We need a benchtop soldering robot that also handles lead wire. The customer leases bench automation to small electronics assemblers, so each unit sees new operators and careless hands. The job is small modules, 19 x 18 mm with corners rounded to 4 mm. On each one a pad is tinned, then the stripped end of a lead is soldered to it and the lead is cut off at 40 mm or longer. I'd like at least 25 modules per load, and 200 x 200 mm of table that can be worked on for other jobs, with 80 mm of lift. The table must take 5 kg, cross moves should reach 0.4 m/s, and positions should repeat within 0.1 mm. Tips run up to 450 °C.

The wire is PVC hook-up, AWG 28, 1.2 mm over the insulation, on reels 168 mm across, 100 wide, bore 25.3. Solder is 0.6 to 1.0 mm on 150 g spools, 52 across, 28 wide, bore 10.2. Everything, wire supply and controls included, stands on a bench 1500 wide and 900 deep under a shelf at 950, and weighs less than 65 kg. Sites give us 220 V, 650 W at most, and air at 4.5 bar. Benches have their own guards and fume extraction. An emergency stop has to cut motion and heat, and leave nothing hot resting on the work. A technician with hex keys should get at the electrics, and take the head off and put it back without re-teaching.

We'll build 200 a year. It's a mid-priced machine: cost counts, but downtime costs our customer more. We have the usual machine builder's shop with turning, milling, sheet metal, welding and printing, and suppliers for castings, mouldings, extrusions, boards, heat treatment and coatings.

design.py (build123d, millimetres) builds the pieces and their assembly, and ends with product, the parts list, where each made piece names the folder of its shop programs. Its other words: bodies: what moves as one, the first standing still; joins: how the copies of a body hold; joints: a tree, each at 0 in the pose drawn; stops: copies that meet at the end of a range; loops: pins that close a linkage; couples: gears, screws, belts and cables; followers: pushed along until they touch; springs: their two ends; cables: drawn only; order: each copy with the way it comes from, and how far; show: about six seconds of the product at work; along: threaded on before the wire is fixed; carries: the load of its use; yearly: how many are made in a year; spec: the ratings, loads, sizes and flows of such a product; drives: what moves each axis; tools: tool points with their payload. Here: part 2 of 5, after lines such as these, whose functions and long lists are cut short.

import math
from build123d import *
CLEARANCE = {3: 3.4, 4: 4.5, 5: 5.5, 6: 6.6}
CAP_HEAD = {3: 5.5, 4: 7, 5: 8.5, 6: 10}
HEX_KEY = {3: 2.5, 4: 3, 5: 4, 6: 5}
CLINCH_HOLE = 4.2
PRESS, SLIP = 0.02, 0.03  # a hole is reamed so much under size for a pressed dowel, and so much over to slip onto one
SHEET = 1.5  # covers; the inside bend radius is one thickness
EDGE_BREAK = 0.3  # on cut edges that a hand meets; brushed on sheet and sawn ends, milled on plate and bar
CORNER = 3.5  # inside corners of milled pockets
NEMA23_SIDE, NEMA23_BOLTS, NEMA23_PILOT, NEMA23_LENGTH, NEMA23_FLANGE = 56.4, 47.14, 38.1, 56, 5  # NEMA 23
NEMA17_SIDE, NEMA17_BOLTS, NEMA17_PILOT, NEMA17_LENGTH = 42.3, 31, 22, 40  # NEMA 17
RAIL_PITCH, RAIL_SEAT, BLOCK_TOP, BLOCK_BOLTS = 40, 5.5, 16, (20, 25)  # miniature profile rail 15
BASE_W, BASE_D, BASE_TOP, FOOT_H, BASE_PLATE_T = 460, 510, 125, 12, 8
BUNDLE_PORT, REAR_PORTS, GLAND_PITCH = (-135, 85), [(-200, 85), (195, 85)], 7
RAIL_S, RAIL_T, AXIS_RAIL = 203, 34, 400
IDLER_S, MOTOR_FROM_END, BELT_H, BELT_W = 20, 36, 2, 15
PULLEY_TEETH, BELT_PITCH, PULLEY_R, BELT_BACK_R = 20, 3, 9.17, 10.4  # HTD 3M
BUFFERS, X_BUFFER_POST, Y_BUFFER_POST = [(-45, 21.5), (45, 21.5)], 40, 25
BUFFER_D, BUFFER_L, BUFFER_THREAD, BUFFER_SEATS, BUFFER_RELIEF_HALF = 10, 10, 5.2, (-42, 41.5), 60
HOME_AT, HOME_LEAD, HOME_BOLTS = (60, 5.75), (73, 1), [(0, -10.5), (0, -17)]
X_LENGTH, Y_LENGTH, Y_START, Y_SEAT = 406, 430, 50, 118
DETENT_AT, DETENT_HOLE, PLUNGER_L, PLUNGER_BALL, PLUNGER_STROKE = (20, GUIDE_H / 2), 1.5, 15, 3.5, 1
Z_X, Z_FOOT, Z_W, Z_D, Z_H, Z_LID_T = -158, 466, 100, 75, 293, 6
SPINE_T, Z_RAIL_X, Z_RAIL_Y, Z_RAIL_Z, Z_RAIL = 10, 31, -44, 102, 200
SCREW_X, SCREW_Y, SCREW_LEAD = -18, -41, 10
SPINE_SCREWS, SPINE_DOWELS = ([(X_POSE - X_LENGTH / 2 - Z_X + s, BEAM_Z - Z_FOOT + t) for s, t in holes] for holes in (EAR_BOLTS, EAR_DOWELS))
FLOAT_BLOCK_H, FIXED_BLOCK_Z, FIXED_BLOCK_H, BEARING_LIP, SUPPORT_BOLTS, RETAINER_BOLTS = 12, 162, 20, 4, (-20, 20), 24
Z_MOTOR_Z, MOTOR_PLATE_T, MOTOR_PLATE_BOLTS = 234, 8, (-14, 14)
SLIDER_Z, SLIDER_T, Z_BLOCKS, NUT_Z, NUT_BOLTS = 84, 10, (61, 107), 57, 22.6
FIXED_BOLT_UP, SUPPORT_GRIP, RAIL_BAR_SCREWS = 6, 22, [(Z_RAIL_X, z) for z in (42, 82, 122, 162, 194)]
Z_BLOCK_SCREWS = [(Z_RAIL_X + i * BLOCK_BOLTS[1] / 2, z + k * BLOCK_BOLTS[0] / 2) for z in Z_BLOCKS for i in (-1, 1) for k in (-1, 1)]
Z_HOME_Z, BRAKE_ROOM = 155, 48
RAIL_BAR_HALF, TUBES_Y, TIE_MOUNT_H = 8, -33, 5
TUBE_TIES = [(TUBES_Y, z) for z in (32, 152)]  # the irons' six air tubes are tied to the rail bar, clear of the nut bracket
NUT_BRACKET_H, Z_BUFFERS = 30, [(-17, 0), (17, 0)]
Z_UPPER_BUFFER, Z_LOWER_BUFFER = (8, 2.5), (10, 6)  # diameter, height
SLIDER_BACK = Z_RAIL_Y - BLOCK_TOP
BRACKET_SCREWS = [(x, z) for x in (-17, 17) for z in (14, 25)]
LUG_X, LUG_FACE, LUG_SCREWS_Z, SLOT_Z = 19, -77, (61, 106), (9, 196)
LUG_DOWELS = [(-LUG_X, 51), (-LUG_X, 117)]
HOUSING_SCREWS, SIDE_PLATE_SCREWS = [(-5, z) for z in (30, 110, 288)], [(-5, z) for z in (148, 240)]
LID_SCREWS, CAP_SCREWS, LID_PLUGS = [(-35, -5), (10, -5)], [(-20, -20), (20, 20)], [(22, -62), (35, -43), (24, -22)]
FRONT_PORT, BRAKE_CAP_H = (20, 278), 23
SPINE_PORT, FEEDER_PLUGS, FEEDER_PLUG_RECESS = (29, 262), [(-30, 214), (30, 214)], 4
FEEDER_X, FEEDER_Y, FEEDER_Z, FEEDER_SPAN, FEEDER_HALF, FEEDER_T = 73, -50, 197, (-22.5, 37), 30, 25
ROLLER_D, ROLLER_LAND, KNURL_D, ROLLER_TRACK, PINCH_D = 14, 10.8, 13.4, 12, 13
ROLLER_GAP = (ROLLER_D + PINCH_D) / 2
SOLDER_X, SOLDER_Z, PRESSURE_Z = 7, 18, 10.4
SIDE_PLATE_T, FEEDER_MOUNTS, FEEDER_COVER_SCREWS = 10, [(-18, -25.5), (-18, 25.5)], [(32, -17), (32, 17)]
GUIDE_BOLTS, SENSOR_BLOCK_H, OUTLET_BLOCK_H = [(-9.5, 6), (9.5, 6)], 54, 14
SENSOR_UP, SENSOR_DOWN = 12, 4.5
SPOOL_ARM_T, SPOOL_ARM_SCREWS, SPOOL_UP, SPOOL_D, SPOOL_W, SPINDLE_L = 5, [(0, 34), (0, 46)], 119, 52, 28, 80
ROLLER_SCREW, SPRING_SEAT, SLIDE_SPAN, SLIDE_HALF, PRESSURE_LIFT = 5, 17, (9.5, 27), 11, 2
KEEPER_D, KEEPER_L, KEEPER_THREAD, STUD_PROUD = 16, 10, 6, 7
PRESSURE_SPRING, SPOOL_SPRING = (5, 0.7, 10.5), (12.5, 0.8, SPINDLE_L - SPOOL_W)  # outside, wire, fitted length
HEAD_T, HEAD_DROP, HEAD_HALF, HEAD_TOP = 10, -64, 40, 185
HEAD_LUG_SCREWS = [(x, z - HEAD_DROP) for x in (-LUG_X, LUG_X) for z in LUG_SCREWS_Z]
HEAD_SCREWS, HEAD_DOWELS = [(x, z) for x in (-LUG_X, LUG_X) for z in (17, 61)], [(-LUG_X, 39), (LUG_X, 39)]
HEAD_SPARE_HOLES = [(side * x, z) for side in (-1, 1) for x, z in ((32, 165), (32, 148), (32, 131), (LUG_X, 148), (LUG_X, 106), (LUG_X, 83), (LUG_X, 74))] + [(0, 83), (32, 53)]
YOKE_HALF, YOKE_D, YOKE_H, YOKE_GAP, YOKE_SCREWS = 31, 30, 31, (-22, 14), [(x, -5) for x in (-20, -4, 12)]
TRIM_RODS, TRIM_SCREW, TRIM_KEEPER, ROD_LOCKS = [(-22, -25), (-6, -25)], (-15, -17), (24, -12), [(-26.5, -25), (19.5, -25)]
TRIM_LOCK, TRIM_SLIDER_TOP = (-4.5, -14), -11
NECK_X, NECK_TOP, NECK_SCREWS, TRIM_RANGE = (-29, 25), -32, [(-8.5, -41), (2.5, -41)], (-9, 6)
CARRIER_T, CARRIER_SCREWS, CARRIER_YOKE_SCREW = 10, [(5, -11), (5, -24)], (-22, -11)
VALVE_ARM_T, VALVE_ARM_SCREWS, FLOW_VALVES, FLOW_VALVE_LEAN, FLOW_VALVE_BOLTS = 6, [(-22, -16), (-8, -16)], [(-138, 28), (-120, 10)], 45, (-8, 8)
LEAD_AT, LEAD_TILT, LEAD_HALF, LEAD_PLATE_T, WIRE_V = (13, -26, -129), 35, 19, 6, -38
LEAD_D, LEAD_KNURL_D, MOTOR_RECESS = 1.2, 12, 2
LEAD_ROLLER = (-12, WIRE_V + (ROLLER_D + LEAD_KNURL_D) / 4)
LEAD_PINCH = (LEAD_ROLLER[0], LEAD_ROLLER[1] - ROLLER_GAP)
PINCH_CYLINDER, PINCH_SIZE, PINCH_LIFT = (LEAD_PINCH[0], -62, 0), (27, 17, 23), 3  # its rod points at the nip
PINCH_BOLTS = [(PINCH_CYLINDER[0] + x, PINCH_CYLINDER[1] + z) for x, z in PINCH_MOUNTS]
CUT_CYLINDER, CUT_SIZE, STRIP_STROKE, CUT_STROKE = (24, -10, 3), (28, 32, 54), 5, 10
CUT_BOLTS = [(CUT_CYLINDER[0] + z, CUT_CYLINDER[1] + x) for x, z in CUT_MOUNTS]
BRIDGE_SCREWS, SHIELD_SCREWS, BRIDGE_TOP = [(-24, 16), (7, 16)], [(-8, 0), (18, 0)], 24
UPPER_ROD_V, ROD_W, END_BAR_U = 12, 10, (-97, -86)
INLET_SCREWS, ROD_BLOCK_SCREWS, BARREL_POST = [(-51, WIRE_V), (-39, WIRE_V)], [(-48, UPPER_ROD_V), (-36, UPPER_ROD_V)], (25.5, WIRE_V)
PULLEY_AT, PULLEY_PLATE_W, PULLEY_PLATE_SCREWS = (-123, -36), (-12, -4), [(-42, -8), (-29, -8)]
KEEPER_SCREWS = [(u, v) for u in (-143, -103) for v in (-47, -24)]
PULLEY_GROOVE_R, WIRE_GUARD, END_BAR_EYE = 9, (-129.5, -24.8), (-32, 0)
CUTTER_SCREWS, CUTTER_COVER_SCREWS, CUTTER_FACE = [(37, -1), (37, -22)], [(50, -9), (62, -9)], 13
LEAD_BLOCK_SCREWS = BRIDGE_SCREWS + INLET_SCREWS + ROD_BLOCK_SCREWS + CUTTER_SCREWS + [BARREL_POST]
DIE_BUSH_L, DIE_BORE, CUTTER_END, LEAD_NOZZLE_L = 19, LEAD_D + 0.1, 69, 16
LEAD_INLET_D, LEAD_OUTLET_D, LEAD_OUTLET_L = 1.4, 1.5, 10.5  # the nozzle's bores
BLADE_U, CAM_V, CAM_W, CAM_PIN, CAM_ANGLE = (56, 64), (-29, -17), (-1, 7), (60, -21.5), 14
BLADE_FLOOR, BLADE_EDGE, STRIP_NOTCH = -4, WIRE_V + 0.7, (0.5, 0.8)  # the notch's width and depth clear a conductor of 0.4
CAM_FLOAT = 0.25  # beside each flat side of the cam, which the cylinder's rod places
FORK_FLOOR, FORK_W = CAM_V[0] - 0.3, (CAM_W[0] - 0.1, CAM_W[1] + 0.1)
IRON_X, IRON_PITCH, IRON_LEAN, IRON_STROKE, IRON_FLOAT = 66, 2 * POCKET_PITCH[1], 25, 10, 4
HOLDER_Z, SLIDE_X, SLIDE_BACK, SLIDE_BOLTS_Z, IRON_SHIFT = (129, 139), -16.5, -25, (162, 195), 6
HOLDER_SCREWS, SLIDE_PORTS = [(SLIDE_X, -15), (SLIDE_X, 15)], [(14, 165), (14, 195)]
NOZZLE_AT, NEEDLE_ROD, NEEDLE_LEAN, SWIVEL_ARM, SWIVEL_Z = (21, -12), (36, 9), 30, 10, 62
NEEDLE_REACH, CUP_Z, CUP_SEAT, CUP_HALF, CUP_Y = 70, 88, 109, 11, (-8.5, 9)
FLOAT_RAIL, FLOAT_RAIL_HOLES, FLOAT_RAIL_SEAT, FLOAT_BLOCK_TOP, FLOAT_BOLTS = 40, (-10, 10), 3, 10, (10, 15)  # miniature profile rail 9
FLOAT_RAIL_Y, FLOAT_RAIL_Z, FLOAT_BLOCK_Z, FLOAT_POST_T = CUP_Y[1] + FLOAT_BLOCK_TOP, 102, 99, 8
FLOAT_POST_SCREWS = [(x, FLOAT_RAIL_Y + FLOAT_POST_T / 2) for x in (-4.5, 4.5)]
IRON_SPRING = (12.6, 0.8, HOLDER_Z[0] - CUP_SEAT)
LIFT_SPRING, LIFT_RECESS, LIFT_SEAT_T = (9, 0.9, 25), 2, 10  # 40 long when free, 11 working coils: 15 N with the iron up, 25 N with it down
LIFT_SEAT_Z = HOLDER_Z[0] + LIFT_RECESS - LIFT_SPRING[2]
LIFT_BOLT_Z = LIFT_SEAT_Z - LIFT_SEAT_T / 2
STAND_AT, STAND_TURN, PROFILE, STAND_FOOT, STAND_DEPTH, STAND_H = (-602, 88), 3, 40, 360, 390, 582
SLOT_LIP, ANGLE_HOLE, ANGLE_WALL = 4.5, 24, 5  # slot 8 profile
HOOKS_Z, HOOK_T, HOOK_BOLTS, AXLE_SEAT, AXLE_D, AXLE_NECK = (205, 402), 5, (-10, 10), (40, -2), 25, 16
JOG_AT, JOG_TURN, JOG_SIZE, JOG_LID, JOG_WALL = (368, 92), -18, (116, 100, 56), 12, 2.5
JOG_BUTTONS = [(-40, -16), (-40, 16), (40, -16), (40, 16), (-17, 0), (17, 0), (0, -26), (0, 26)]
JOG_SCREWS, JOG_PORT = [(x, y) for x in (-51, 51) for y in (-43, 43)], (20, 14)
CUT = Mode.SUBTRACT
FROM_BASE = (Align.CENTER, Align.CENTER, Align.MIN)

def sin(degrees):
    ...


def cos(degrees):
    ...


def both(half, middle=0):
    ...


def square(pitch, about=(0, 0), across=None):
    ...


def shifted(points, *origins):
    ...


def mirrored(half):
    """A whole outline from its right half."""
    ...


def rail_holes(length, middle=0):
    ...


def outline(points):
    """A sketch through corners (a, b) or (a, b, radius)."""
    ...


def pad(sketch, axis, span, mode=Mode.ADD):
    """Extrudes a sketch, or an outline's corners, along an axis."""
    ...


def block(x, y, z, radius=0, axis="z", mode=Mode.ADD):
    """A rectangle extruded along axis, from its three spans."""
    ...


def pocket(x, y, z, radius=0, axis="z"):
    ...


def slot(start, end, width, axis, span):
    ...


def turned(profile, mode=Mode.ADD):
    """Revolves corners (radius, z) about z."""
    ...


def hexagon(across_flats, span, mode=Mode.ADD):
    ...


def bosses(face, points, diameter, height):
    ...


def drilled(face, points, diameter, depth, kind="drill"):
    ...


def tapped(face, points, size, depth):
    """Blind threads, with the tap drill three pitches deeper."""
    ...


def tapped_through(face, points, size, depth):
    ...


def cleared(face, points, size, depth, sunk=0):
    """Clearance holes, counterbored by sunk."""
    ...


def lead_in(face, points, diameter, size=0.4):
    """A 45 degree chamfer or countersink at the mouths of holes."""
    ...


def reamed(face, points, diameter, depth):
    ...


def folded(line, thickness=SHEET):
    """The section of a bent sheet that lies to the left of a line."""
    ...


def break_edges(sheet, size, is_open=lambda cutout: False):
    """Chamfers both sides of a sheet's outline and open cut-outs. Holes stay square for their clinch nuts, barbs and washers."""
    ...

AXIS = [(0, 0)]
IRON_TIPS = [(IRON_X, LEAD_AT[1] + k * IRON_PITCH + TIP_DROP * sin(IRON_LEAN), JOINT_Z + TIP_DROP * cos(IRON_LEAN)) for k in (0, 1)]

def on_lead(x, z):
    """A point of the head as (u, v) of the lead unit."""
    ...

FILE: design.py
# ---------------------------------------------------------------- Z unit

def make_z_spine():
    half, front, back = Z_W / 2 - SHEET, ("-y", -SPINE_T), ("+y", 0)
    with BuildPart() as spine:
        block(both(half), (-SPINE_T, 0), (0, Z_H))
        tapped_through(back, SPINE_SCREWS, 5, SPINE_T)
        reamed(back, SPINE_DOWELS, 4.1, SPINE_T)
        tapped_through(front, [(SCREW_X + x, z) for x in SUPPORT_BOLTS for z in (FLOAT_BLOCK_H / 2, FIXED_BLOCK_Z + FIXED_BOLT_UP)], 4, SPINE_T)
        cleared(back, RAIL_BAR_SCREWS + [(SCREW_X + x, Z_MOTOR_Z - MOTOR_PLATE_T / 2) for x in MOTOR_PLATE_BOLTS], 4, SPINE_T, sunk=4.5)
        drilled(front, [SPINE_PORT], 32.3, SPINE_T)
        drilled(back, FEEDER_PLUGS, 16.2, SPINE_T)  # GX16
        drilled(back, FEEDER_PLUGS, 21, FEEDER_PLUG_RECESS)
        tapped_through(front, [(SCREW_X + t, Z_HOME_Z) for _, t in HOME_BOLTS], 3, SPINE_T)
        for face in (("-x", -half), ("+x", half)):
            tapped(face, HOUSING_SCREWS, 3, 8)
            tapped(face, SIDE_PLATE_SCREWS, 4, 10)
        tapped(("+z", Z_H), LID_SCREWS, 4, 8)
    return spine.part


def make_z_rail_bar():
    with BuildPart() as bar:
        block(both(RAIL_BAR_HALF, Z_RAIL_X), (Z_RAIL_Y, -SPINE_T), both(Z_RAIL / 2, Z_RAIL_Z))
        tapped(("-y", Z_RAIL_Y), [(Z_RAIL_X, z) for z in rail_holes(Z_RAIL, Z_RAIL_Z)], 3, 8)
        tapped(("+y", -SPINE_T), RAIL_BAR_SCREWS, 4, 8)
        tapped(("-x", Z_RAIL_X - RAIL_BAR_HALF), TUBE_TIES, 3, 8)
    return bar.part


def screw_support(height, bolts_up):
    """A block round the ball screw's axis, with its back on the spine."""
    back = -SPINE_T - SCREW_Y
    block(both(26), (-17, back), (0, height))
    cleared(("-y", -17), [(x, bolts_up) for x in SUPPORT_BOLTS], 4, back + 17, sunk=back + 17 - SUPPORT_GRIP)


def make_z_fixed_block():
    height = FIXED_BLOCK_H - 0.1  # the outer rings stand proud, so that the retainer pinches them
    top = ("+z", height)
    with BuildPart() as support:
        screw_support(height, FIXED_BOLT_UP)
        reamed(top, AXIS, 26, height - BEARING_LIP)  # two 7000 bearings, H7
        drilled(top, AXIS, 21, height)
        tapped(top, square(RETAINER_BOLTS), 3, 8)
    return support.part


def make_z_floating_block():
    with BuildPart() as support:
        screw_support(FLOAT_BLOCK_H, FLOAT_BLOCK_H / 2)
        reamed(("+z", FLOAT_BLOCK_H), AXIS, 22, 7.2)  # 608 bearing, H7, with room to float
        drilled(("+z", FLOAT_BLOCK_H), AXIS, 19, FLOAT_BLOCK_H)
    return support.part


def make_bearing_retainer():
    with BuildPart() as plate:
        block(both(17), both(17), (0, 3), 3)
        drilled(("+z", 3), AXIS, 21, 3)
        cleared(("+z", 3), square(RETAINER_BOLTS), 3, 3)
    return plate.part


def make_z_motor_plate():
    back = -SPINE_T - SCREW_Y
    with BuildPart() as plate:
        block(both(29), (-29, back), (-MOTOR_PLATE_T, 0))
        drilled(("+z", 0), AXIS, NEMA23_PILOT + 0.1, MOTOR_PLATE_T)
        tapped_through(("+z", 0), square(NEMA23_BOLTS), 4, MOTOR_PLATE_T)
        tapped(("+y", back), [(x, -MOTOR_PLATE_T / 2) for x in MOTOR_PLATE_BOLTS], 4, 8)
    return plate.part


def make_z_slider():
    front, lugs, depth = SLIDER_BACK - SLIDER_T, ("-y", LUG_FACE), SLIDER_BACK - LUG_FACE
    with BuildPart() as slider:
        block((-41, 47.7), (front, SLIDER_BACK), both(45, SLIDER_Z))
        for x in both(LUG_X):
            block(both(5, x), (LUG_FACE, front), both(38, SLIDER_Z))
        tapped_through(lugs, [(x, z) for x in both(LUG_X) for z in LUG_SCREWS_Z], 5, depth)
        reamed(lugs, LUG_DOWELS, 4 - PRESS, depth)
        cleared(lugs, Z_BLOCK_SCREWS, 3, depth, sunk=depth - 7)
        cleared(("-y", front), shifted(BRACKET_SCREWS, (SCREW_X, NUT_Z)), 4, SLIDER_T, sunk=4.5)
    return slider.part


def make_nut_bracket():
    front = SLIDER_BACK - SCREW_Y
    with BuildPart() as bracket:
        block(both(22), (front, 17), (0, NUT_BRACKET_H))
        pad(mirrored([(5, 16), (5, 17), (0.75, 17, CORNER), (0.75, 27)]), "z", (22, NUT_BRACKET_H))  # flag for the home switch
        reamed(("-z", 0), AXIS, 24.1, NUT_BRACKET_H)
        tapped(("-z", 0), square(NUT_BOLTS), 4, 8)
        tapped(("-y", front), BRACKET_SCREWS, 4, 8)
    return bracket.part


def make_z_housing(edge_break=EDGE_BREAK):
    with BuildPart() as housing:
        pad(folded(mirrored([(-Z_W / 2, 0), (-Z_W / 2, -Z_D)])), "z", (0, Z_H))
        for x in both(LUG_X):
            pocket(both(6, x), (-Z_D, SHEET - Z_D), SLOT_Z, 1, "y")
        drilled(("-y", -Z_D), [FRONT_PORT], 16, SHEET)
        for face in (("-x", -Z_W / 2), ("+x", Z_W / 2)):
            cleared(face, HOUSING_SCREWS, 3, SHEET)
        for y, z in SIDE_PLATE_SCREWS:  # open slots: the housing draws off forward with the feeders left on
            slot((5, z), (y, z), CLEARANCE[4], "x", both(Z_W / 2))
        break_edges(housing, edge_break, lambda cutout: len(cutout.edges()) > 1)
    return housing.part


def make_z_lid():
    top = ("+z", Z_LID_T)
    with BuildPart() as lid:
        pad(mirrored([(Z_W / 2, -Z_D, 2 * SHEET), (Z_W / 2, 0)]), "z", (0, Z_LID_T))
        drilled(top, [(SCREW_X, SCREW_Y)], BRAKE_ROOM, Z_LID_T)
        drilled(top, LID_PLUGS, 16.2, Z_LID_T)  # GX16
        cleared(top, LID_SCREWS, 4, Z_LID_T)
        cleared(("-z", 0), shifted(CAP_SCREWS, (SCREW_X, SCREW_Y)), 3, Z_LID_T, sunk=3)
    return lid.part


def make_brake_cap():
    with BuildPart() as cap:
        turned([(0, 0), (32, 0), (32, BRAKE_CAP_H, 3), (0, BRAKE_CAP_H)])
        drilled(("-z", 0), AXIS, BRAKE_ROOM, BRAKE_CAP_H - 3)
        drilled(("+z", BRAKE_CAP_H), AXIS, 20, 3)
        tapped(("-z", 0), CAP_SCREWS, 3, 7)
    return cap.part


# ---------------------------------------------------------------- solder feeders

def feeder_outline():
    inner, outer = FEEDER_SPAN
    return [(inner, -FEEDER_HALF), (outer - 5, -FEEDER_HALF), (outer, 5 - FEEDER_HALF), (outer, FEEDER_HALF - 5), (outer - 5, FEEDER_HALF), (inner, FEEDER_HALF)]


def make_feeder_side_plate():
    with BuildPart() as plate:
        block(both(SIDE_PLATE_T / 2), (FEEDER_Y, -0.3), (140, 280), 3, "x")
        pocket(both(SIDE_PLATE_T / 2), (FEEDER_Y - 5, FEEDER_Y + NEMA17_LENGTH + 1.5), both(22.5, FEEDER_Z), CORNER, "x")
        cleared(("+x", SIDE_PLATE_T / 2), SIDE_PLATE_SCREWS, 4, SIDE_PLATE_T)
        tapped(("-y", FEEDER_Y), [(0, FEEDER_Z + y) for _, y in FEEDER_MOUNTS], 3, 8)
    return plate.part


def make_feeder_body():
    front = ("+z", FEEDER_T)
    with BuildPart() as body:
        pad(feeder_outline(), "z", (0, FEEDER_T))
        pocket((-2, SLIDE_SPAN[1]), both(7), (6, FEEDER_T), 4.5)
        pocket((SLIDE_SPAN[0] - 0.3, SLIDE_SPAN[1] + PRESSURE_LIFT), both(SLIDE_HALF + 0.05), (6, FEEDER_T), 4.5)
        drilled(front, AXIS, 16, FEEDER_T)
        drilled(("-z", 0), AXIS, NEMA17_PILOT + 0.1, 2.5)
        cleared(front, square(NEMA17_BOLTS), 3, FEEDER_T, sunk=8.5)
        cleared(front, FEEDER_MOUNTS, 3, FEEDER_T, sunk=11)
        tapped(front, FEEDER_COVER_SCREWS, 3, 8)
        for face in (("-y", -FEEDER_HALF), ("+y", FEEDER_HALF)):
            tapped(face, shifted(GUIDE_BOLTS, (SOLDER_X, 0)), 4, 7.5)
            drilled(face, [(SOLDER_X, SOLDER_Z)], 2.5, FEEDER_HALF)
        tapped_through(("+x", FEEDER_SPAN[1]), [(0, PRESSURE_Z)], 5, 9)
    return body.part


def make_feeder_cover():
    with BuildPart() as cover:
        pad(feeder_outline(), "z", (0, 2))
        slot((0, 0), (ROLLER_GAP, 0), 18, "z", (0, 2))
        cleared(("+z", 2), FEEDER_COVER_SCREWS, 3, 2)
    return cover.part


def feed_roller(knurl_d):
    """The wire runs on the knurled end; without a wire, the smooth land keeps the pressure roller off the knurl."""
    r, knurl = ROLLER_D / 2, knurl_d / 2
    with BuildPart() as roller:
        turned([(0, 0), (r - 0.4, 0), (r, 0.4), (r, ROLLER_LAND), (knurl, ROLLER_LAND), (knurl, 15.6), (knurl - 0.4, 16), (0, 16)])
        reamed(("+z", 16), AXIS, 5, 16)
        lead_in(("-z", 0), AXIS, 5)
        tapped_through(("+x", r), [(0, ROLLER_SCREW)], 3, r)
    return roller.part


def make_drive_roller():
    """The nip closes to 0.3, and so grips solder of 0.5 to 1.2."""
    return feed_roller(KNURL_D)


def make_pressure_slide():
    """Its two horns bear under the cover on both sides of the roller, so that the spring can't cock it."""
    seat = SOLDER_Z - 2.5
    with BuildPart() as slide:
        block(SLIDE_SPAN, both(SLIDE_HALF), (6, FEEDER_T - 0.1), 4.5)
        slot((0, 0), (ROLLER_GAP, 0), PINCH_D + 2, "z", (seat - 0.8, FEEDER_T))
        bosses(("+z", seat - 0.8), [(ROLLER_GAP, 0)], 6.5, 0.8)
        tapped_through(("+z", seat), [(ROLLER_GAP, 0)], 4, 10)
        drilled(("+x", SLIDE_SPAN[1]), [(0, PRESSURE_Z)], 5.5, SLIDE_SPAN[1] - SPRING_SEAT)
    return slide.part


def make_pressure_spring():
    return coil(*PRESSURE_SPRING)


def make_sensor_block():
    with BuildPart() as guide:
        block(both(14.5), (0, SENSOR_BLOCK_H), (0, FEEDER_T))
        cleared(("+y", SENSOR_BLOCK_H), GUIDE_BOLTS, 4, SENSOR_BLOCK_H, sunk=SENSOR_BLOCK_H - 24)
        drilled(("+y", SENSOR_BLOCK_H), [(0, SOLDER_Z)], 5.5, SENSOR_BLOCK_H - 20)
        drilled(("-y", 0), [(0, SOLDER_Z)], 2.5, 20)
        tapped(("-z", 0), SPOOL_ARM_SCREWS, 4, 8.5)
        tapped(("-z", 0), [(0, SENSOR_UP)], 5, 15)
        drilled(("+z", FEEDER_T), [(0, 30)], 3.4, FEEDER_T - SOLDER_Z)  # sight hole
        drilled(("+z", FEEDER_T), [(0, 47)], 9.5, 2)
    return guide.part


def make_outlet_block():
    under = ("-y", -OUTLET_BLOCK_H)
    with BuildPart() as guide:
        block(both(14.5), (-OUTLET_BLOCK_H, 0), (0, FEEDER_T))
        cleared(under, GUIDE_BOLTS, 4, OUTLET_BLOCK_H)
        tapped(under, [(0, SOLDER_Z)], 5, 5.5)
        drilled(under, [(0, SOLDER_Z)], 2.5, OUTLET_BLOCK_H)
        tapped(("-z", 0), [(0, -SENSOR_DOWN)], 5, 15)
        drilled(("+z", FEEDER_T), [(0, -SENSOR_DOWN)], 2, FEEDER_T - SOLDER_Z)  # sight hole
    return guide.part


def make_spool_arm():
    with BuildPart() as arm:
        pad(mirrored([(14.5, 26, 2), (14.5, SPOOL_UP + 12, 10)]), "z", (-SPOOL_ARM_T, 0))
        slot((0, 66), (0, 102), 8, "z", (-SPOOL_ARM_T, 0))
        cleared(("+z", 0), SPOOL_ARM_SCREWS, 4, SPOOL_ARM_T)
        cleared(("+z", 0), [(0, SPOOL_UP)], 5, SPOOL_ARM_T)
    return arm.part


def make_spool_spindle():
    with BuildPart() as spindle:
        Cylinder(5, SPINDLE_L, align=FROM_BASE)
        chamfer(spindle.edges().filter_by(GeomType.CIRCLE), 0.5)
        for face in (("-z", 0), ("+z", SPINDLE_L)):
            tapped(face, AXIS, 5, 11)
        drilled(("+x", 5), [(0, 20)], 3, 10)  # for a tommy bar
    return spindle.part


def make_spool_keeper():
    """A knurled thumb nut."""
    with BuildPart() as knob:
        Cylinder(KEEPER_D / 2, KEEPER_L, align=FROM_BASE)
        chamfer(knob.edges().filter_by(GeomType.CIRCLE), 0.5)
        drilled(("+z", KEEPER_L), AXIS, 9.5, KEEPER_L - KEEPER_THREAD)
        tapped_through(("-z", 0), AXIS, 5, KEEPER_THREAD)
    return knob.part


def make_spool_spring():
    return coil(*SPOOL_SPRING)


def coil(outer, wire, length):
    with BuildPart() as spring:
        turned([(outer / 2 - wire, 0), (outer / 2, 0), (outer / 2, length), (outer / 2 - wire, length)])
    return spring.part


# ---------------------------------------------------------------- head

def make_z_plate():
    front = ("-y", HEAD_T)
    with BuildPart() as plate:
        block(both(HEAD_HALF), (HEAD_T, 2 * HEAD_T), (8, HEAD_TOP))
        cleared(front, HEAD_LUG_SCREWS, 5, HEAD_T)
        tapped_through(front, HEAD_SCREWS, 5, HEAD_T)
        reamed(front, HEAD_DOWELS, 4 - PRESS, HEAD_T)
        reamed(("+y", 2 * HEAD_T), shifted(LUG_DOWELS, (0, -HEAD_DROP)), 4 + SLIP, HEAD_T)
    return plate.part


def make_head_plate():
    front, back = ("-y", 0), ("+y", HEAD_T)
    with BuildPart() as plate:
        pad([(-HEAD_HALF, HEAD_TOP), (-HEAD_HALF, 85), (-YOKE_HALF, 60, 10), (-YOKE_HALF, -YOKE_H), (YOKE_HALF, -YOKE_H), (YOKE_HALF, 2, 10), (HEAD_HALF, 20), (HEAD_HALF, HEAD_TOP)], "y", (0, HEAD_T))
        cleared(front, HEAD_LUG_SCREWS + HEAD_SCREWS, 5, HEAD_T, sunk=5.5)
        tapped_through(front, HEAD_SPARE_HOLES, 4, HEAD_T)
        reamed(back, HEAD_DOWELS, 4.1, HEAD_T)
        cleared(back, YOKE_SCREWS, 4, HEAD_T, sunk=4.5)
        tapped_through(back, VALVE_ARM_SCREWS, 3, HEAD_T)
        tapped(("+x", YOKE_HALF), CARRIER_SCREWS, 5, 9)
    return plate.part


def make_trim_yoke():
    left, front = ("-x", -YOKE_HALF), ("-y", -YOKE_D)
    with BuildPart() as yoke:
        block(both(YOKE_HALF), (-YOKE_D, 0), (-YOKE_H, 0))
        pocket(YOKE_GAP, (-YOKE_D, 0), (-YOKE_H, -10))
        reamed(left, TRIM_RODS[:1], 5, 2 * YOKE_HALF)
        reamed(left, TRIM_RODS[1:], 5, YOKE_HALF)
        drilled(left, TRIM_RODS[1:], 5 - PRESS, 2 * YOKE_HALF, "ream")  # the far cheek grips the rear rod
        drilled(left, [TRIM_SCREW], 4.5, 2 * YOKE_HALF)
        reamed(left, [TRIM_SCREW], 7, YOKE_HALF)
        tapped(("+y", 0), YOKE_SCREWS, 4, 8)
        tapped_through(front, ROD_LOCKS, 3, YOKE_D + TRIM_RODS[0][0])
        reamed(("+z", 0), [TRIM_KEEPER], 3 - PRESS, YOKE_H)
        tapped_through(("+z", 0), [TRIM_LOCK], 4, 10)
        tapped(("+x", YOKE_HALF), [CARRIER_YOKE_SCREW], 5, 9)
    return yoke.part


def make_trim_slider():
    seat = LEAD_AT[1] + LEAD_HALF
    with BuildPart() as slider:
        block((-13, 7), (-26, -1), (-49, TRIM_SLIDER_TOP))
        pocket((-13, 7), (seat, 0), (-49, NECK_TOP))
        block((-11, -1), (-YOKE_D, -26), (-45, TRIM_SLIDER_TOP))
        reamed(("-x", -13), TRIM_RODS, 5.05, 20)
        tapped_through(("-x", -13), [TRIM_SCREW], 6, 20)
        tapped(("+y", seat), NECK_SCREWS, 4, 8)
    return slider.part


def make_trim_screw():
    near, far = both(1.3, YOKE_HALF + TRIM_KEEPER[0])  # the groove's rims leave the keeper pin 0.04 of end float
    with BuildPart() as screw:
        turned([(0, -26), (7.5, -26), (8, -25.5), (8, -0.5), (7.5, 0), (3.47, 0), (3.47, 9), (2.3, 9), (2.3, 12), (3, 12), (3, 42.3), (2.22, 43.1),
                (2.22, near), (1.45, near), (1.45, far), (2.22, far), (2.22, 59.6), (1.8, 60), (0, 60)])
    return screw.part


def make_iron_carrier():
    span = (YOKE_HALF, YOKE_HALF + CARRIER_T)
    with BuildPart() as plate:
        pad([(-YOKE_D, -85, 3), (6, -85, CORNER), (6, -122, 3), (85, -122, 3), (85, -85, CORNER), (132, -85, 3), (132, -11, 3), (20, -11, 7), (13, -4, 3), (-YOKE_D, -4, 3)], "x", span)  # stepped to rise under the Z housing
        for y, z in shifted([(up * sin(IRON_LEAN), up * cos(IRON_LEAN)) for up in (LIFT_BOLT_Z, *SLIDE_BOLTS_Z)], *(tip[1:] for tip in IRON_TIPS)):
            slot((y - IRON_SHIFT, z), (y + IRON_SHIFT, z), CLEARANCE[4], "x", span)  # to set each tip across the wire
        cleared(("+x", span[1]), CARRIER_SCREWS + [CARRIER_YOKE_SCREW], 5, CARRIER_T, sunk=5.5)
    return plate.part


def make_valve_arm():
    bolts = [(x + k * cos(FLOW_VALVE_LEAN), z + k * sin(FLOW_VALVE_LEAN)) for x, z in FLOW_VALVES for k in FLOW_VALVE_BOLTS]
    with BuildPart() as arm:
        pad([(0, -28, 2), (0, -10, 2), (-33, -10, 5), (-56, 12, 5), (-80, 12, 5), (-124, 48, 4), (-155, 18, 4), (-126, -10, 4), (-105, 4, 5), (-62, -28, 5)], "y", (HEAD_T, HEAD_T + VALVE_ARM_T))
        cleared(("-y", HEAD_T), VALVE_ARM_SCREWS + bolts, 3, VALVE_ARM_T)
    return arm.part


def make_iron_holder():
    top, thick, back = ("+z", HOLDER_Z[1]), HOLDER_Z[1] - HOLDER_Z[0], FLOAT_RAIL_Y + FLOAT_POST_T + 0.5
    with BuildPart() as holder:
        pad([(SLIDE_BACK + 0.5, -21), (30, -21), (43, -6), (43, 14), (9, 14, 6.5), (9, back, 2), (-9, back, 2), (-14, 21, 8), (SLIDE_BACK + 0.5, 21)], "z", HOLDER_Z)
        drilled(top, AXIS, 10.5, thick)  # the iron passes free
        cleared(top, FLOAT_POST_SCREWS, 3, thick, sunk=4)
        reamed(top, [NEEDLE_ROD], 5, thick)
        drilled(top, [NOZZLE_AT], 10.2, thick)
        cleared(top, HOLDER_SCREWS, 4, thick)
        drilled(("-z", HOLDER_Z[0]), [(SLIDE_X, 0)], LIFT_SPRING[0] + 0.4, LIFT_RECESS)
        tapped_through(("+x", 43), [(NEEDLE_ROD[1], sum(HOLDER_Z) / 2)], 3, 43 - NEEDLE_ROD[0])
    return holder.part


def make_float_post():
    with BuildPart() as post:
        block(both(8), (FLOAT_RAIL_Y, FLOAT_RAIL_Y + FLOAT_POST_T), (FLOAT_RAIL_Z - FLOAT_RAIL / 2, HOLDER_Z[0]))
        tapped_through(("-y", FLOAT_RAIL_Y), [(0, FLOAT_RAIL_Z + s) for s in FLOAT_RAIL_HOLES], 3, FLOAT_POST_T)
        tapped(("+z", HOLDER_Z[0]), FLOAT_POST_SCREWS, 3, 7)
    return post.part


def make_spring_cup():
    """It grips the iron and rides on a ball carriage, which takes the leaning tip's side load and keeps it from turning."""
    top = HOLDER_Z[0] - IRON_FLOAT
    with BuildPart() as cup:
        block(both(CUP_HALF), CUP_Y, (CUP_Z, top))
        reamed(("-z", CUP_Z), AXIS, 10, CUP_SEAT - CUP_Z)
        drilled(("+z", top), AXIS, 13.5, top - CUP_SEAT)
        cleared(("-y", CUP_Y[0]), square(FLOAT_BOLTS[1], (0, FLOAT_BLOCK_Z), FLOAT_BOLTS[0]), 3, CUP_Y[1] - CUP_Y[0])
        tapped_through(("+x", CUP_HALF), [(0, FLOAT_BLOCK_Z)], 3, CUP_HALF)
    return cup.part


def make_iron_spring():
    return coil(*IRON_SPRING)


def make_lift_spring():
    return coil(*LIFT_SPRING)


def make_lift_seat():
    """Fixed to the carrier under the slide; its spring lifts the iron when the air fails."""
    with BuildPart() as seat:
        block((SLIDE_BACK, -12), both(7), (LIFT_SEAT_Z - LIFT_SEAT_T, LIFT_SEAT_Z))
        bosses(("+z", LIFT_SEAT_Z), [(SLIDE_X, 0)], 6.8, 6)
        tapped(("-x", SLIDE_BACK), [(0, LIFT_BOLT_Z)], 4, 8)
    return seat.part


def make_swivel_clamp():
    with BuildPart() as clamp:
        block((-7, SWIVEL_ARM + 5), both(NEEDLE_ROD[1] / 2), both(5))
        reamed(("+z", 5), AXIS, 5 + SLIP, 10)
        tapped_through(("-x", -7), AXIS, 3, 7)
        cleared(("+y", NEEDLE_ROD[1] / 2), [(SWIVEL_ARM, 0)], 4, NEEDLE_ROD[1])
    return clamp.part


# ---------------------------------------------------------------- lead unit

LEAD_BACK = ("-z", -LEAD_HALF)

def make_lead_back_plate():
    front, back = ("+z", -LEAD_HALF), ("-z", -LEAD_HALF - LEAD_PLATE_T)
    roots = [((x - LEAD_AT[0] - BRIDGE_TOP * sin(LEAD_TILT)) / cos(LEAD_TILT), BRIDGE_TOP, 6) for x in NECK_X]
    with BuildPart() as plate:
        pad([(-85, -47), (-36, -47, 6), (-36, -85), (2, -85), (2, -56, 6), (14, -45, 6), (31, -45), (44, -30), (44, 7), (27, BRIDGE_TOP),
             roots[1], on_lead(NECK_X[1], NECK_TOP), on_lead(NECK_X[0], NECK_TOP), (*roots[0][:2], CORNER), (-85, 16)], "z", (back[1], front[1]))
        drilled(front, [LEAD_ROLLER], NEMA17_PILOT + 0.1, LEAD_PLATE_T)
        pocket(both(21.5, LEAD_ROLLER[0]), both(21.5, LEAD_ROLLER[1]), (back[1], back[1] + MOTOR_RECESS), CORNER)  # brings the motor's shaft over the wire
        cleared(front, square(NEMA17_BOLTS, LEAD_ROLLER), 3, LEAD_PLATE_T)
        lead_in(front, square(NEMA17_BOLTS, LEAD_ROLLER), CLEARANCE[3], 1.66)  # ISO 10642 M3
        cleared(back, LEAD_BLOCK_SCREWS + PINCH_BOLTS + [on_lead(*p) for p in NECK_SCREWS], 4, LEAD_PLATE_T)
    return plate.part


def make_lead_front_plate():
    front = ("+z", LEAD_HALF + LEAD_PLATE_T)
    with BuildPart() as plate:
        pad([(-30, BRIDGE_TOP), (-30, -13), (-15, -28), (30, -28), (30, BRIDGE_TOP)], "z", (LEAD_HALF, front[1]))
        cleared(front, CUT_BOLTS, 5, LEAD_PLATE_T, sunk=3)
        cleared(front, BRIDGE_SCREWS, 4, LEAD_PLATE_T, sunk=3)
        tapped_through(front, [(24, 16), (-7, 16), (-15, -8), (16, -8), (26, -18)], 4, LEAD_PLATE_T)
    return plate.part


def make_lead_bridge():
    with BuildPart() as bridge:
        block((-30, 27), (9, BRIDGE_TOP), both(LEAD_HALF))
        for face in (LEAD_BACK, ("+z", LEAD_HALF)):
            tapped(face, BRIDGE_SCREWS, 4, 8.5)
        tapped(("+y", BRIDGE_TOP), SHIELD_SCREWS, 4, 8)
    return bridge.part


def make_heat_shield():
    with BuildPart() as shield:
        block((-17, 27), (BRIDGE_TOP, BRIDGE_TOP + 10), (1 - LEAD_HALF, LEAD_HALF + LEAD_PLATE_T))
        cleared(("+y", BRIDGE_TOP + 10), SHIELD_SCREWS, 4, 10, sunk=4.5)
    return shield.part


def make_inlet_block():
    with BuildPart() as guide:
        block((-57, -24.5), both(9, WIRE_V), both(LEAD_HALF))
        pocket((-57, -34), both(9, WIRE_V), (LEAD_HALF - 2, LEAD_HALF))
        for face in (("-x", -57), ("+x", -24.5)):
            drilled(face, [(WIRE_V, 0)], 2.2, 16.5)
        lead_in(("-x", -57), [(WIRE_V, 0)], 2.2, 1.5)
        reamed(("-x", -57), [(WIRE_V, ROD_W)], 6 - PRESS, 33)
        tapped(LEAD_BACK, INLET_SCREWS, 4, 8)
        drilled(("+z", LEAD_HALF), [(-29, v) for v in both(4.5, WIRE_V)], 3.4, 3)
    return guide.part


def make_rod_block():
    with BuildPart() as post:
        block((-53, -31), both(9, UPPER_ROD_V), (-LEAD_HALF, LEAD_HALF - 2))
        reamed(("-x", -53), [(UPPER_ROD_V, ROD_W)], 6 - PRESS, 22)
        tapped(LEAD_BACK, ROD_BLOCK_SCREWS, 4, 8)
    return post.part


def make_end_bar():
    inner, thick = ("+x", END_BAR_U[1]), END_BAR_U[1] - END_BAR_U[0]
    with BuildPart() as bar:
        block(END_BAR_U, (WIRE_V - 9, UPPER_ROD_V + 9), (-14, LEAD_HALF - 1))
        reamed(inner, [(WIRE_V, ROD_W), (UPPER_ROD_V, ROD_W)], 6 + SLIP, thick)
        drilled(inner, [END_BAR_EYE], 5, thick)  # the wire passes without touching
        for face in (inner, ("-x", END_BAR_U[0])):
            lead_in(face, [END_BAR_EYE], 5, 0.8)
        cleared(inner, PULLEY_PLATE_SCREWS, 3, thick, sunk=4.5)
        tapped_through(("+z", LEAD_HALF - 1), [(sum(END_BAR_U) / 2, v) for v in (WIRE_V, UPPER_ROD_V)], 3, LEAD_HALF - 1 - ROD_W)
    return bar.part


def make_pulley_plate():
    front = ("+z", PULLEY_PLATE_W[1])
    with BuildPart() as plate:
        pad([(END_BAR_U[0], -51), (END_BAR_U[0], -20), (-148, -20, 3), (-148, -51, 3)], "z", PULLEY_PLATE_W)
        bosses(front, [PULLEY_AT], 6.5, 1.5)
        tapped_through(("-z", PULLEY_PLATE_W[0]), [PULLEY_AT], 4, 10)
        tapped_through(front, KEEPER_SCREWS, 3, 8)
        reamed(front, [WIRE_GUARD], 3 - PRESS, 8)
        tapped(("+x", END_BAR_U[0]), PULLEY_PLATE_SCREWS, 3, 7)
    return plate.part


def make_guide_pulley():
    with BuildPart() as pulley:
        turned([(0, -3), (11, -3), (11, -1), (PULLEY_GROOVE_R, -1), (PULLEY_GROOVE_R, 1), (11, 1), (11, 3), (0, 3)])
        reamed(("+z", 3), AXIS, PINCH_D + 0.03, 6)  # 624 bearing, set in retaining compound
    return pulley.part


def make_lead_roller():
    """The nip closes to 1.0, so the sheath is squeezed by 0.2 at most."""
    return feed_roller(LEAD_KNURL_D)


def make_pinch_spacer():
    front = -PINCH_SIZE[1] / 2
    with BuildPart() as spacer:
        block((-35, 2), (PINCH_CYLINDER[1] - PINCH_SIZE[2], PINCH_CYLINDER[1]), (-LEAD_HALF, front))
        cleared(("+z", front), PINCH_BOLTS, 4, LEAD_HALF + front)
    return spacer.part


def make_pinch_carrier():
    """The rod screws into its toe, straight under the roller; the back plate keeps it from turning."""
    foot, width = PINCH_CYLINDER[1] + 1 + PINCH_LIFT, both(8, LEAD_PINCH[0])
    with BuildPart() as carrier:
        block(width, (foot, LEAD_PINCH[1] + 4), (0.1 - LEAD_HALF, -3.3))
        block(width, (foot, foot + 6), (-3.3, 4))
        bosses(("+z", -3.3), [LEAD_PINCH], 6.5, 0.8)
        tapped(("+z", -2.5), [LEAD_PINCH], 4, 9)
        tapped_through(("-y", foot), [PINCH_CYLINDER[::2]], 4, 6)
    return carrier.part


def make_barrel_post():
    with BuildPart() as post:
        block(both(4.5, BARREL_POST[0]), both(7, WIRE_V), (-LEAD_HALF, 10))
        reamed(("-x", BARREL_POST[0] - 4.5), [(WIRE_V, 0)], 8, 9)
        tapped_through(("+z", 10), [BARREL_POST], 3, 10)
        tapped(LEAD_BACK, [BARREL_POST], 4, 8)
    return post.part


def make_guide_barrel():
    with BuildPart() as barrel:
        turned([(0, -27), (2.2, -27), (5.5, -19), (5.5, 0), (3.98, 0), (3.98, 14.5), (3.5, 15), (0, 15)])
        for face, diameter, depth in ((("+z", 15), 2.5, 27), (("-z", -27), 2.2, 15)):
            drilled(face, AXIS, diameter, depth)
            lead_in(face, AXIS, diameter, 0.3)
    return barrel.part


def make_cutter_body():
    with BuildPart() as body:
        pad([(30.5, 7), (30.5, -31), (44, -31, 4.5), (44, -42), (CUTTER_END, -42), (CUTTER_END, -3), (44, -3, 4.5), (44, 7)], "z", (-LEAD_HALF, CUTTER_FACE))
        pocket((42, 70), (-43, 8), (-LEAD_HALF, -7))
        pad([(25, CAM_V[0]), (75, CAM_V[0]), (75, CAM_V[1]), (45, CAM_V[1], CORNER), (45, -5, CORNER), (25, -5)], "z", (CAM_W[0], CUTTER_FACE), CUT)
        pocket(BLADE_U, (-50, -13.5), (BLADE_FLOOR, CUTTER_FACE), CORNER)  # open below, where the stripped sheath drops out
        reamed(("-x", 44), [(WIRE_V, 0)], 4, CUTTER_END - 44)
        tapped(LEAD_BACK, CUTTER_SCREWS, 4, 8)
        tapped(("+z", CUTTER_FACE), CUTTER_COVER_SCREWS, 4, 8.5)
    return body.part


def make_cutter_cover():
    with BuildPart() as cover:
        pad([(43, -3, 1), (43, -33), (60, -42), (70, -42, 1), (68, -3, 1)], "z", (0, 3))
        cleared(("+z", 3), CUTTER_COVER_SCREWS, 4, 3)
        drilled(("+z", 3), [(63, -33)], 3.4, 3)
    return cover.part


def make_cutter_cam():
    heel, low, high = CUT_CYLINDER[0] + 1, CAM_V[0] + 0.05, CAM_V[1] - 0.05
    span = (CAM_W[0] + CAM_FLOAT, CAM_W[1] - CAM_FLOAT)
    with BuildPart() as cam:
        pad([(heel, low), (66, low, 1), (66, high, 1), (heel + 9, high, CORNER), (heel + 9, -5.5, 2), (heel, -5.5)], "z", span)
        run = CUT_STROKE + 0.3
        slot(CAM_PIN, (CAM_PIN[0] - run, CAM_PIN[1] - run * sin(CAM_ANGLE) / cos(CAM_ANGLE)), 4.1, "z", span)
        tapped_through(("-x", heel), [CUT_CYLINDER[1:]], 5, 9)
    return cam.part


def make_blade():
    """Forked round the cam. At half stroke its notch has cut the sheath round the conductor, and the rollers pull the wire back
    out of it; at full stroke the notch has passed the die's bore and cut the wire."""
    near, far, front = BLADE_U[0] + 0.02, BLADE_U[1] - 0.02, CUTTER_FACE - 0.05
    with BuildPart() as blade:
        pad([(near, BLADE_EDGE), (near + 0.2, BLADE_EDGE), (far, BLADE_EDGE + 7), (far, CAM_V[1]), (near, CAM_V[1])], "z", (BLADE_FLOOR + 0.05, front))
        pocket(BLADE_U, (FORK_FLOOR, CAM_V[1]), FORK_W)
        pocket(BLADE_U, (BLADE_EDGE, BLADE_EDGE + STRIP_NOTCH[1]), both(STRIP_NOTCH[0] / 2))
        reamed(("+z", front), [CAM_PIN], 4 - PRESS / 2, CUTTER_FACE - BLADE_FLOOR)  # ground after hardening
    return blade.part


def make_die_bush():
    """Behind the funnel its bore has one size, so no step faces the wire."""
    with BuildPart() as bush:
        turned([(0, 0), (2.01, 0), (2.01, DIE_BUSH_L - 0.3), (1.7, DIE_BUSH_L), (0, DIE_BUSH_L)])
        for face in (("-z", 0), ("+z", DIE_BUSH_L)):
            drilled(face, AXIS, DIE_BORE, DIE_BUSH_L / 2)
        lead_in(("-z", 0), AXIS, DIE_BORE, 0.8)
    return bush.part


def make_lead_nozzle():
    """It leads the wire from the blade to 6 before the iron's tip. Behind the funnel its bore only widens, so no step faces the wire."""
    shank_l = CUTTER_END - BLADE_U[1] - 0.2
    with BuildPart() as nozzle:
        turned([(0, -shank_l), (1.8, -shank_l), (2.01, 0.3 - shank_l), (2.01, 0), (2.5, 0), (2.5, 6), (1.1, LEAD_NOZZLE_L), (0, LEAD_NOZZLE_L)])
        drilled(("+z", LEAD_NOZZLE_L), AXIS, LEAD_OUTLET_D, LEAD_OUTLET_L)
        drilled(("-z", -shank_l), AXIS, LEAD_INLET_D, shank_l + LEAD_NOZZLE_L - LEAD_OUTLET_L)
        lead_in(("-z", -shank_l), AXIS, LEAD_INLET_D, 0.8)
    return nozzle.part


# ---------------------------------------------------------------- reel stand and jog box

def profile(length):
    """A 40 x 40 profile with four slots of 8."""
    half, lip = PROFILE / 2, PROFILE / 2 - SLOT_LIP
    groove = outline(mirrored([(5.5, 7), (10, 11.5), (10, lip), (4.1, lip), (4.1, half + 1)]))
    with BuildPart() as bar:
        with BuildSketch():
            RectangleRounded(PROFILE, PROFILE, 1.5)
            with PolarLocations(0, 4):
                add(groove, mode=CUT)
            Circle(3.4, mode=CUT)
            with GridLocations(30, 30, 2, 2):
                Circle(3.2, mode=CUT)
        extrude(amount=length)
        chamfer(bar.faces().filter_by(Axis.Z).edges(), EDGE_BREAK)
    return bar.part


def make_stand_foot():
    return profile(STAND_FOOT)


def make_stand_upright():
    return profile(STAND_H - 2 * PROFILE)


def make_stand_top_bar():
    return profile(STAND_DEPTH)


def make_stand_tie():
    return profile(STAND_DEPTH - 2 * PROFILE)


def make_reel_hook():
    back, seat = AXLE_SEAT[0] - AXLE_NECK / 2, AXLE_SEAT[1] - AXLE_NECK / 2
    with BuildPart() as hook:
        pad([(-19, -25, 2), (88, -25, 2), (88, 22, 2), (79, 22, 2), (79, -3, 3), (46, seat), (back, seat, AXLE_NECK / 2), (back, 12, 8), (57, 12, 2), (57, 25, 2), (-19, 25, 2)], "y", (-HOOK_T, 0))
        cleared(("+y", 0), [(0, z) for z in HOOK_BOLTS], 6, HOOK_T)
    return hook.part


def make_reel_axle():
    r, neck, inner = AXLE_D / 2, AXLE_NECK / 2, STAND_DEPTH / 2 - 1
    with BuildPart() as axle:
        turned([(0, 0), (r, 0), (r, inner), (neck, inner), (neck, inner + HOOK_T + 2), (r, inner + HOOK_T + 2), (r, inner + HOOK_T + 7), (r - 1, inner + HOOK_T + 8), (0, inner + HOOK_T + 8)])
        mirror(about=Plane.XY)
    return axle.part


def make_jog_box():
    x, y, top = JOG_SIZE[0] / 2, JOG_SIZE[1] / 2, JOG_SIZE[2] - JOG_LID
    with BuildPart() as box:
        block(both(x), both(y), (0, top), 5)
        pocket(both(x - JOG_WALL), both(y - JOG_WALL), (JOG_WALL, top), 2.5)
        for a, b in JOG_SCREWS:
            block(both(5, a), both(5, b), (0, top), 2)
        drilled(("+z", top), JOG_SCREWS, 2.3, 12)
        drilled(("-x", -x), [JOG_PORT], 12.2, JOG_WALL)
    return box.part


def make_jog_lid():
    x, y, top = JOG_SIZE[0] / 2, JOG_SIZE[1] / 2, ("+z", JOG_LID)
    with BuildPart() as lid:
        block(both(x), both(y), (0, JOG_LID), 5)
        fillet(lid.edges().group_by(Axis.Z)[-1], 1.5)
        pocket(both(x - JOG_WALL), both(y - JOG_WALL), (0, JOG_LID - JOG_WALL), 2.5)
        for a, b in JOG_SCREWS:
            block(both(5, a), both(5, b), (0, JOG_LID - 1), 2)
        cleared(top, JOG_SCREWS, 3, JOG_LID, sunk=JOG_LID - JOG_WALL)
        drilled(top, JOG_BUTTONS, 16.2, JOG_WALL)
    return lid.part


# ---------------------------------------------------------------- standard parts

def shank(size, length):
    return [(0, -length), (0.38 * size, -length), (size / 2, 0.12 * size - length)]


def make_cap_screw(size, length):  # ISO 4762
    r = CAP_HEAD[size] / 2
    with BuildPart() as screw:
        turned(shank(size, length) + [(size / 2, 0), (r, 0), (r, 0.9 * size), (0.9 * r, size), (0, size)])
        hexagon(HEX_KEY[size], (0.45 * size, size), CUT)
    return screw.part


def make_button_screw(size, length):  # ISO 7380
    r, h = 0.95 * size, 0.55 * size
    with BuildPart() as screw:
        turned(shank(size, length) + [(size / 2, 0), (r, 0), (r, 0.15 * h), (0.8 * r, 0.7 * h, size / 2), (0.45 * r, h), (0, h)])
        hexagon(0.625 * size, (0.35 * h, h), CUT)
    return screw.part


def make_countersunk_screw(size, length):  # ISO 10642
    with BuildPart() as screw:
        turned(shank(size, length) + [(size / 2, -0.62 * size), (1.12 * size, 0), (0, 0)])
        hexagon(0.6 * size, (-0.4 * size, 0), CUT)
    return screw.part


def make_set_screw(size, length):  # ISO 4026
    with BuildPart() as screw:
        turned(shank(size, length) + [(size / 2, 0), (0, 0)])
        hexagon(size / 2, (-0.39 * length, 0), CUT)
    return screw.part


def make_dowel(size, length):  # ISO 2338; ISO 8734 where hardened
    with BuildPart() as pin:
        Cylinder(size / 2, length, align=FROM_BASE)
        chamfer(pin.edges().filter_by(GeomType.CIRCLE), size / 10)
    return pin.part


def ring(bore, outside, span):
    with BuildPart() as part:
        turned([(bore / 2, span[0]), (outside / 2, span[0]), (outside / 2, span[1]), (bore / 2, span[1])])
    return part.part


def nut(size, across_flats, height):
    with BuildPart() as part:
        hexagon(across_flats, (0, height))
        drilled(("-z", 0), AXIS, size, height)
    return part.part


def round_part(corners):
    with BuildPart() as part:
        turned(corners)
    return part.part


def make_nut_m3():
    return nut(3, 5.5, 2.4)


def make_nut_m4():
    return nut(4, 7, 3.2)


def make_washer_m6():
    return ring(6.4, 12, (0, 1.6))


def make_serrated_washer():  # DIN 6798 A, pressed flat
    with BuildPart() as washer:
        turned([(2.15, 0), (4, 0), (4, 0.5), (2.15, 0.5)])
        with PolarLocations(3.8, 11):
            Box(1.4, 0.4, 1, mode=CUT)
    return washer.part


def make_clinch_nut():
    return round_part([(1.5, -0.9), (CLINCH_HOLE / 2, -0.9), (CLINCH_HOLE / 2, 0), (3.15, 0), (3.15, 1.5), (1.5, 1.5)])


def make_lid_screw():
    with BuildPart() as screw:
        turned(shank(2.9, 9.5) + [(1.45, 0), (2.8, 0), (2.8, 2.2, 1.5), (0, 2.2)])
        pocket(both(1.4), both(0.35), (1, 2.2))
        pocket(both(0.35), both(1.4), (1, 2.2))
    return screw.part


def make_foot():
    return round_part([(0, -FOOT_H), (13, -FOOT_H, 1.5), (15, 0), (3, 0), (3, 8), (0, 8)])


def make_buffer():
    return round_part([(2, 0), (BUFFER_D / 2, 0), (BUFFER_D / 2, BUFFER_L, 1), (0, BUFFER_L), (0, BUFFER_THREAD), (2, BUFFER_THREAD)])


def plain_buffer(diameter, height):
    return round_part([(0, 0), (diameter / 2, 0), (diameter / 2, height, 0.5), (0, height)])


def make_z_upper_buffer():
    return plain_buffer(*Z_UPPER_BUFFER)


def make_z_lower_buffer():
    return plain_buffer(*Z_LOWER_BUFFER)


def buffer_post(length):
    with BuildPart() as post:
        hexagon(7, (0, length))
        bosses(("+z", length), AXIS, 4, 4.5)
        drilled(("-z", 0), AXIS, 4, 8)
    return post.part


def make_x_buffer_post():
    return buffer_post(X_BUFFER_POST)


def make_y_buffer_post():
    return buffer_post(Y_BUFFER_POST)


def make_rear_gland():
    with BuildPart() as gland:
        turned([(0, -8), (12.5, -8), (12.5, 9), (14.5, 9), (14.5, 25, 4), (0, 25)])
        hexagon(30, (0, 5))
        drilled(("+z", 25), square(GLAND_PITCH), 6, 33)
    return gland.part


def make_rear_gland_nut():
    return nut(25, 32, 6)


def make_small_grommet():
    return round_part([(6, -SHEET - 1.5), (9, -SHEET - 1.5), (9, -SHEET), (8, -SHEET), (8, 0), (10, 0), (10, 2, 1), (6, 2, 1)])


def make_ball_plunger():
    mouth, room = 1.68, PLUNGER_BALL / 2 + 0.05
    with BuildPart() as body:
        turned([(0, -PLUNGER_L), (2.5, -PLUNGER_L), (3, 0.5 - PLUNGER_L), (3, -0.5), (2.5, 0), (mouth, 0), (mouth, -0.2), (room, -0.2), (room, -9.2), (0, -9.2)])
        hexagon(3, (-PLUNGER_L, 2.4 - PLUNGER_L), CUT)
    return body.part


def make_plunger_ball():
    with BuildPart() as ball:
        with Locations((0, 0, PLUNGER_STROKE - PLUNGER_BALL / 2)):
            Sphere(PLUNGER_BALL / 2)
    return ball.part


def make_rubber_dome():
    return round_part([(8, -5), (10, -5), (11, -3), (10, -3), (10, 0), (16, 0), (16, 18, 12), (0, 18), (0, 16), (8, 16, 5)])


# ---------------------------------------------------------------- motors, guides and transmissions

def stepper(side, length, pilot, shaft):
    """The case of a hybrid stepper behind z = 0: two end caps and the stator between them."""
    half = side / 2
    for span, bevel in (((-length, -length + 10), 3), ((-length + 10, -8), 6), ((-8, 0), 3)):
        pad(mirrored([(half - bevel, -half), (half, bevel - half), (half, half - bevel), (half - bevel, half)]), "z", span)
    bosses(("+z", 0), AXIS, pilot, 1.6)
    drilled(("+z", 1.6), AXIS, shaft + 0.06, length - 3)


def stepper_23():
    stepper(NEMA23_SIDE, NEMA23_LENGTH, NEMA23_PILOT, 8)
    for x, y in square(NEMA23_BOLTS + 10):
        pocket(both(9.5, x), both(9.5, y), (-NEMA23_LENGTH, -NEMA23_FLANGE), 4.5)
    drilled(("+z", 0), square(NEMA23_BOLTS), 5.1, NEMA23_FLANGE)


def motor_shaft(diameter, span, flat):
    with BuildPart() as shaft:
        turned([(0, span[0]), (diameter / 2, span[0]), (diameter / 2, span[1] - 0.4), (diameter / 2 - 0.4, span[1]), (0, span[1])])
        pocket((diameter / 2 - 0.5, diameter), both(diameter), (span[1] - flat, span[1]))
    return shaft.part


def make_axis_motor():
    with BuildPart() as motor:
        stepper_23()
    return motor.part


def make_axis_motor_shaft():
    return motor_shaft(8, (-50, 30), 24)


def make_z_motor():
    with BuildPart() as motor:
        stepper_23()
        bosses(("-z", -NEMA23_LENGTH), AXIS, 46, 26)  # power-off brake
    return motor.part


def make_z_motor_shaft():
    return motor_shaft(8, (-50, 21), 15)


def make_feed_motor():
    with BuildPart() as motor:
        stepper(NEMA17_SIDE, NEMA17_LENGTH, NEMA17_PILOT, 5)
        drilled(("+z", 0), square(NEMA17_BOLTS), 3, 4.5)
    return motor.part


def make_feed_motor_shaft():
    return motor_shaft(5, (-34, 24), 18)


def rail_section(play=0):
    w, waist = 7.5 + play, 6.3 + play
    return mirrored([(w, 0), (w, 4.5 + play), (waist, 5.8 + play), (waist, 6.8 - play), (w, 8 - play), (w, 10 + play)])


def small_rail_section(play=0):
    w, waist = 4.5 + play, 3.8 + play
    return mirrored([(w, 0), (w, 3.4 + play), (waist, 4.1 + play), (waist, 4.7 - play), (w, 5.4 - play), (w, 6.5 + play)])


def rail(length):
    holes = [(s, 0) for s in rail_holes(length)]
    with BuildPart() as bar:
        pad(rail_section(), "x", both(length / 2))
        drilled(("+z", 10), holes, 3.5, 10)
        drilled(("+z", 10), holes, 6, 10 - RAIL_SEAT)
    return bar.part


def make_axis_rail():
    return rail(AXIS_RAIL)


def make_z_rail():
    return rail(Z_RAIL)


def make_rail_block():
    with BuildPart() as carriage:
        block(both(13.35), both(16), (4, BLOCK_TOP))
        block(both(21), both(15.5), (4, BLOCK_TOP - 0.6))  # end caps with wipers
        pad(rail_section(0.03), "x", both(21), CUT)
        drilled(("+z", BLOCK_TOP), square(BLOCK_BOLTS[0], across=BLOCK_BOLTS[1]), 3, 4)
    return carriage.part


def toothed_wheel(half, flange):
    turned([(0, -half - flange), (12, -half - flange), (12, -half), (PULLEY_R, -half), (PULLEY_R, half), (12, half), (12, half + flange), (0, half + flange)])
    with PolarLocations(PULLEY_R - 0.3, PULLEY_TEETH):
        Cylinder(0.95, 2 * half, mode=CUT)


def make_belt_pulley():
    with BuildPart() as pulley:
        toothed_wheel(8.3, 1.2)
        bosses(("-z", -9.5), AXIS, 16, 7.5)
        drilled(("+z", 9.5), AXIS, 8, 27)
        drilled(("+x", 8), [(0, -13)], 4, 8)
    return pulley.part


def make_idler_wheel():
    with BuildPart() as wheel:
        toothed_wheel(8.3, 1.2)
        drilled(("+z", 9.5), AXIS, 8.56, 19)
    return wheel.part


def make_idler_sleeve():
    return ring(5.1, 8.5, both(10))


def belt(length):  # teeth
    centres = length - MOTOR_FROM_END - IDLER_S
    with BuildPart() as band:
        with BuildSketch():
            with Locations((IDLER_S + centres / 2, 0)):
                SlotCenterToCenter(centres, 2 * BELT_BACK_R)
                SlotCenterToCenter(centres, 2 * PULLEY_R, mode=CUT)
        extrude(amount=BELT_W / 2, both=True)
    return band.part


def make_x_belt():
    return belt(X_LENGTH)


def make_y_belt():
    return belt(Y_LENGTH)


def make_ball_screw():
    shoulder, seat = FIXED_BLOCK_Z + BEARING_LIP, 8.004 / 2  # 8 k5 for the 608 bearing
    return round_part([(0, 2), (3.5, 2), (seat, 2.5), (seat, FLOAT_BLOCK_H), (6, FLOAT_BLOCK_H), (6, shoulder), (5, shoulder), (5, 196), (4, 196), (4, 210.5), (3.5, 211), (0, 211)])


def make_ball_nut():
    with BuildPart() as part:
        turned([(6, -10), (20, -10), (20, 0), (12, 0), (12, 29), (6, 29)])
        block(both(20), both(15), (-10, 29), mode=Mode.INTERSECT)
        cleared(("+z", 0), square(NUT_BOLTS), 4, 10)
    return part.part


def make_screw_lock_nut():
    with BuildPart() as part:
        bosses(("+z", 0), AXIS, 14, 7)
        hexagon(16, (7, 12))
        drilled(("+z", 12), AXIS, 10, 12)
        drilled(("-z", 0), AXIS, 10.2, 4)
    return part.part


def make_coupling():
    return round_part([(4, 0), (10, 0), (10, 11), (8, 11), (8, 17), (10, 17), (10, 28), (4, 28)])
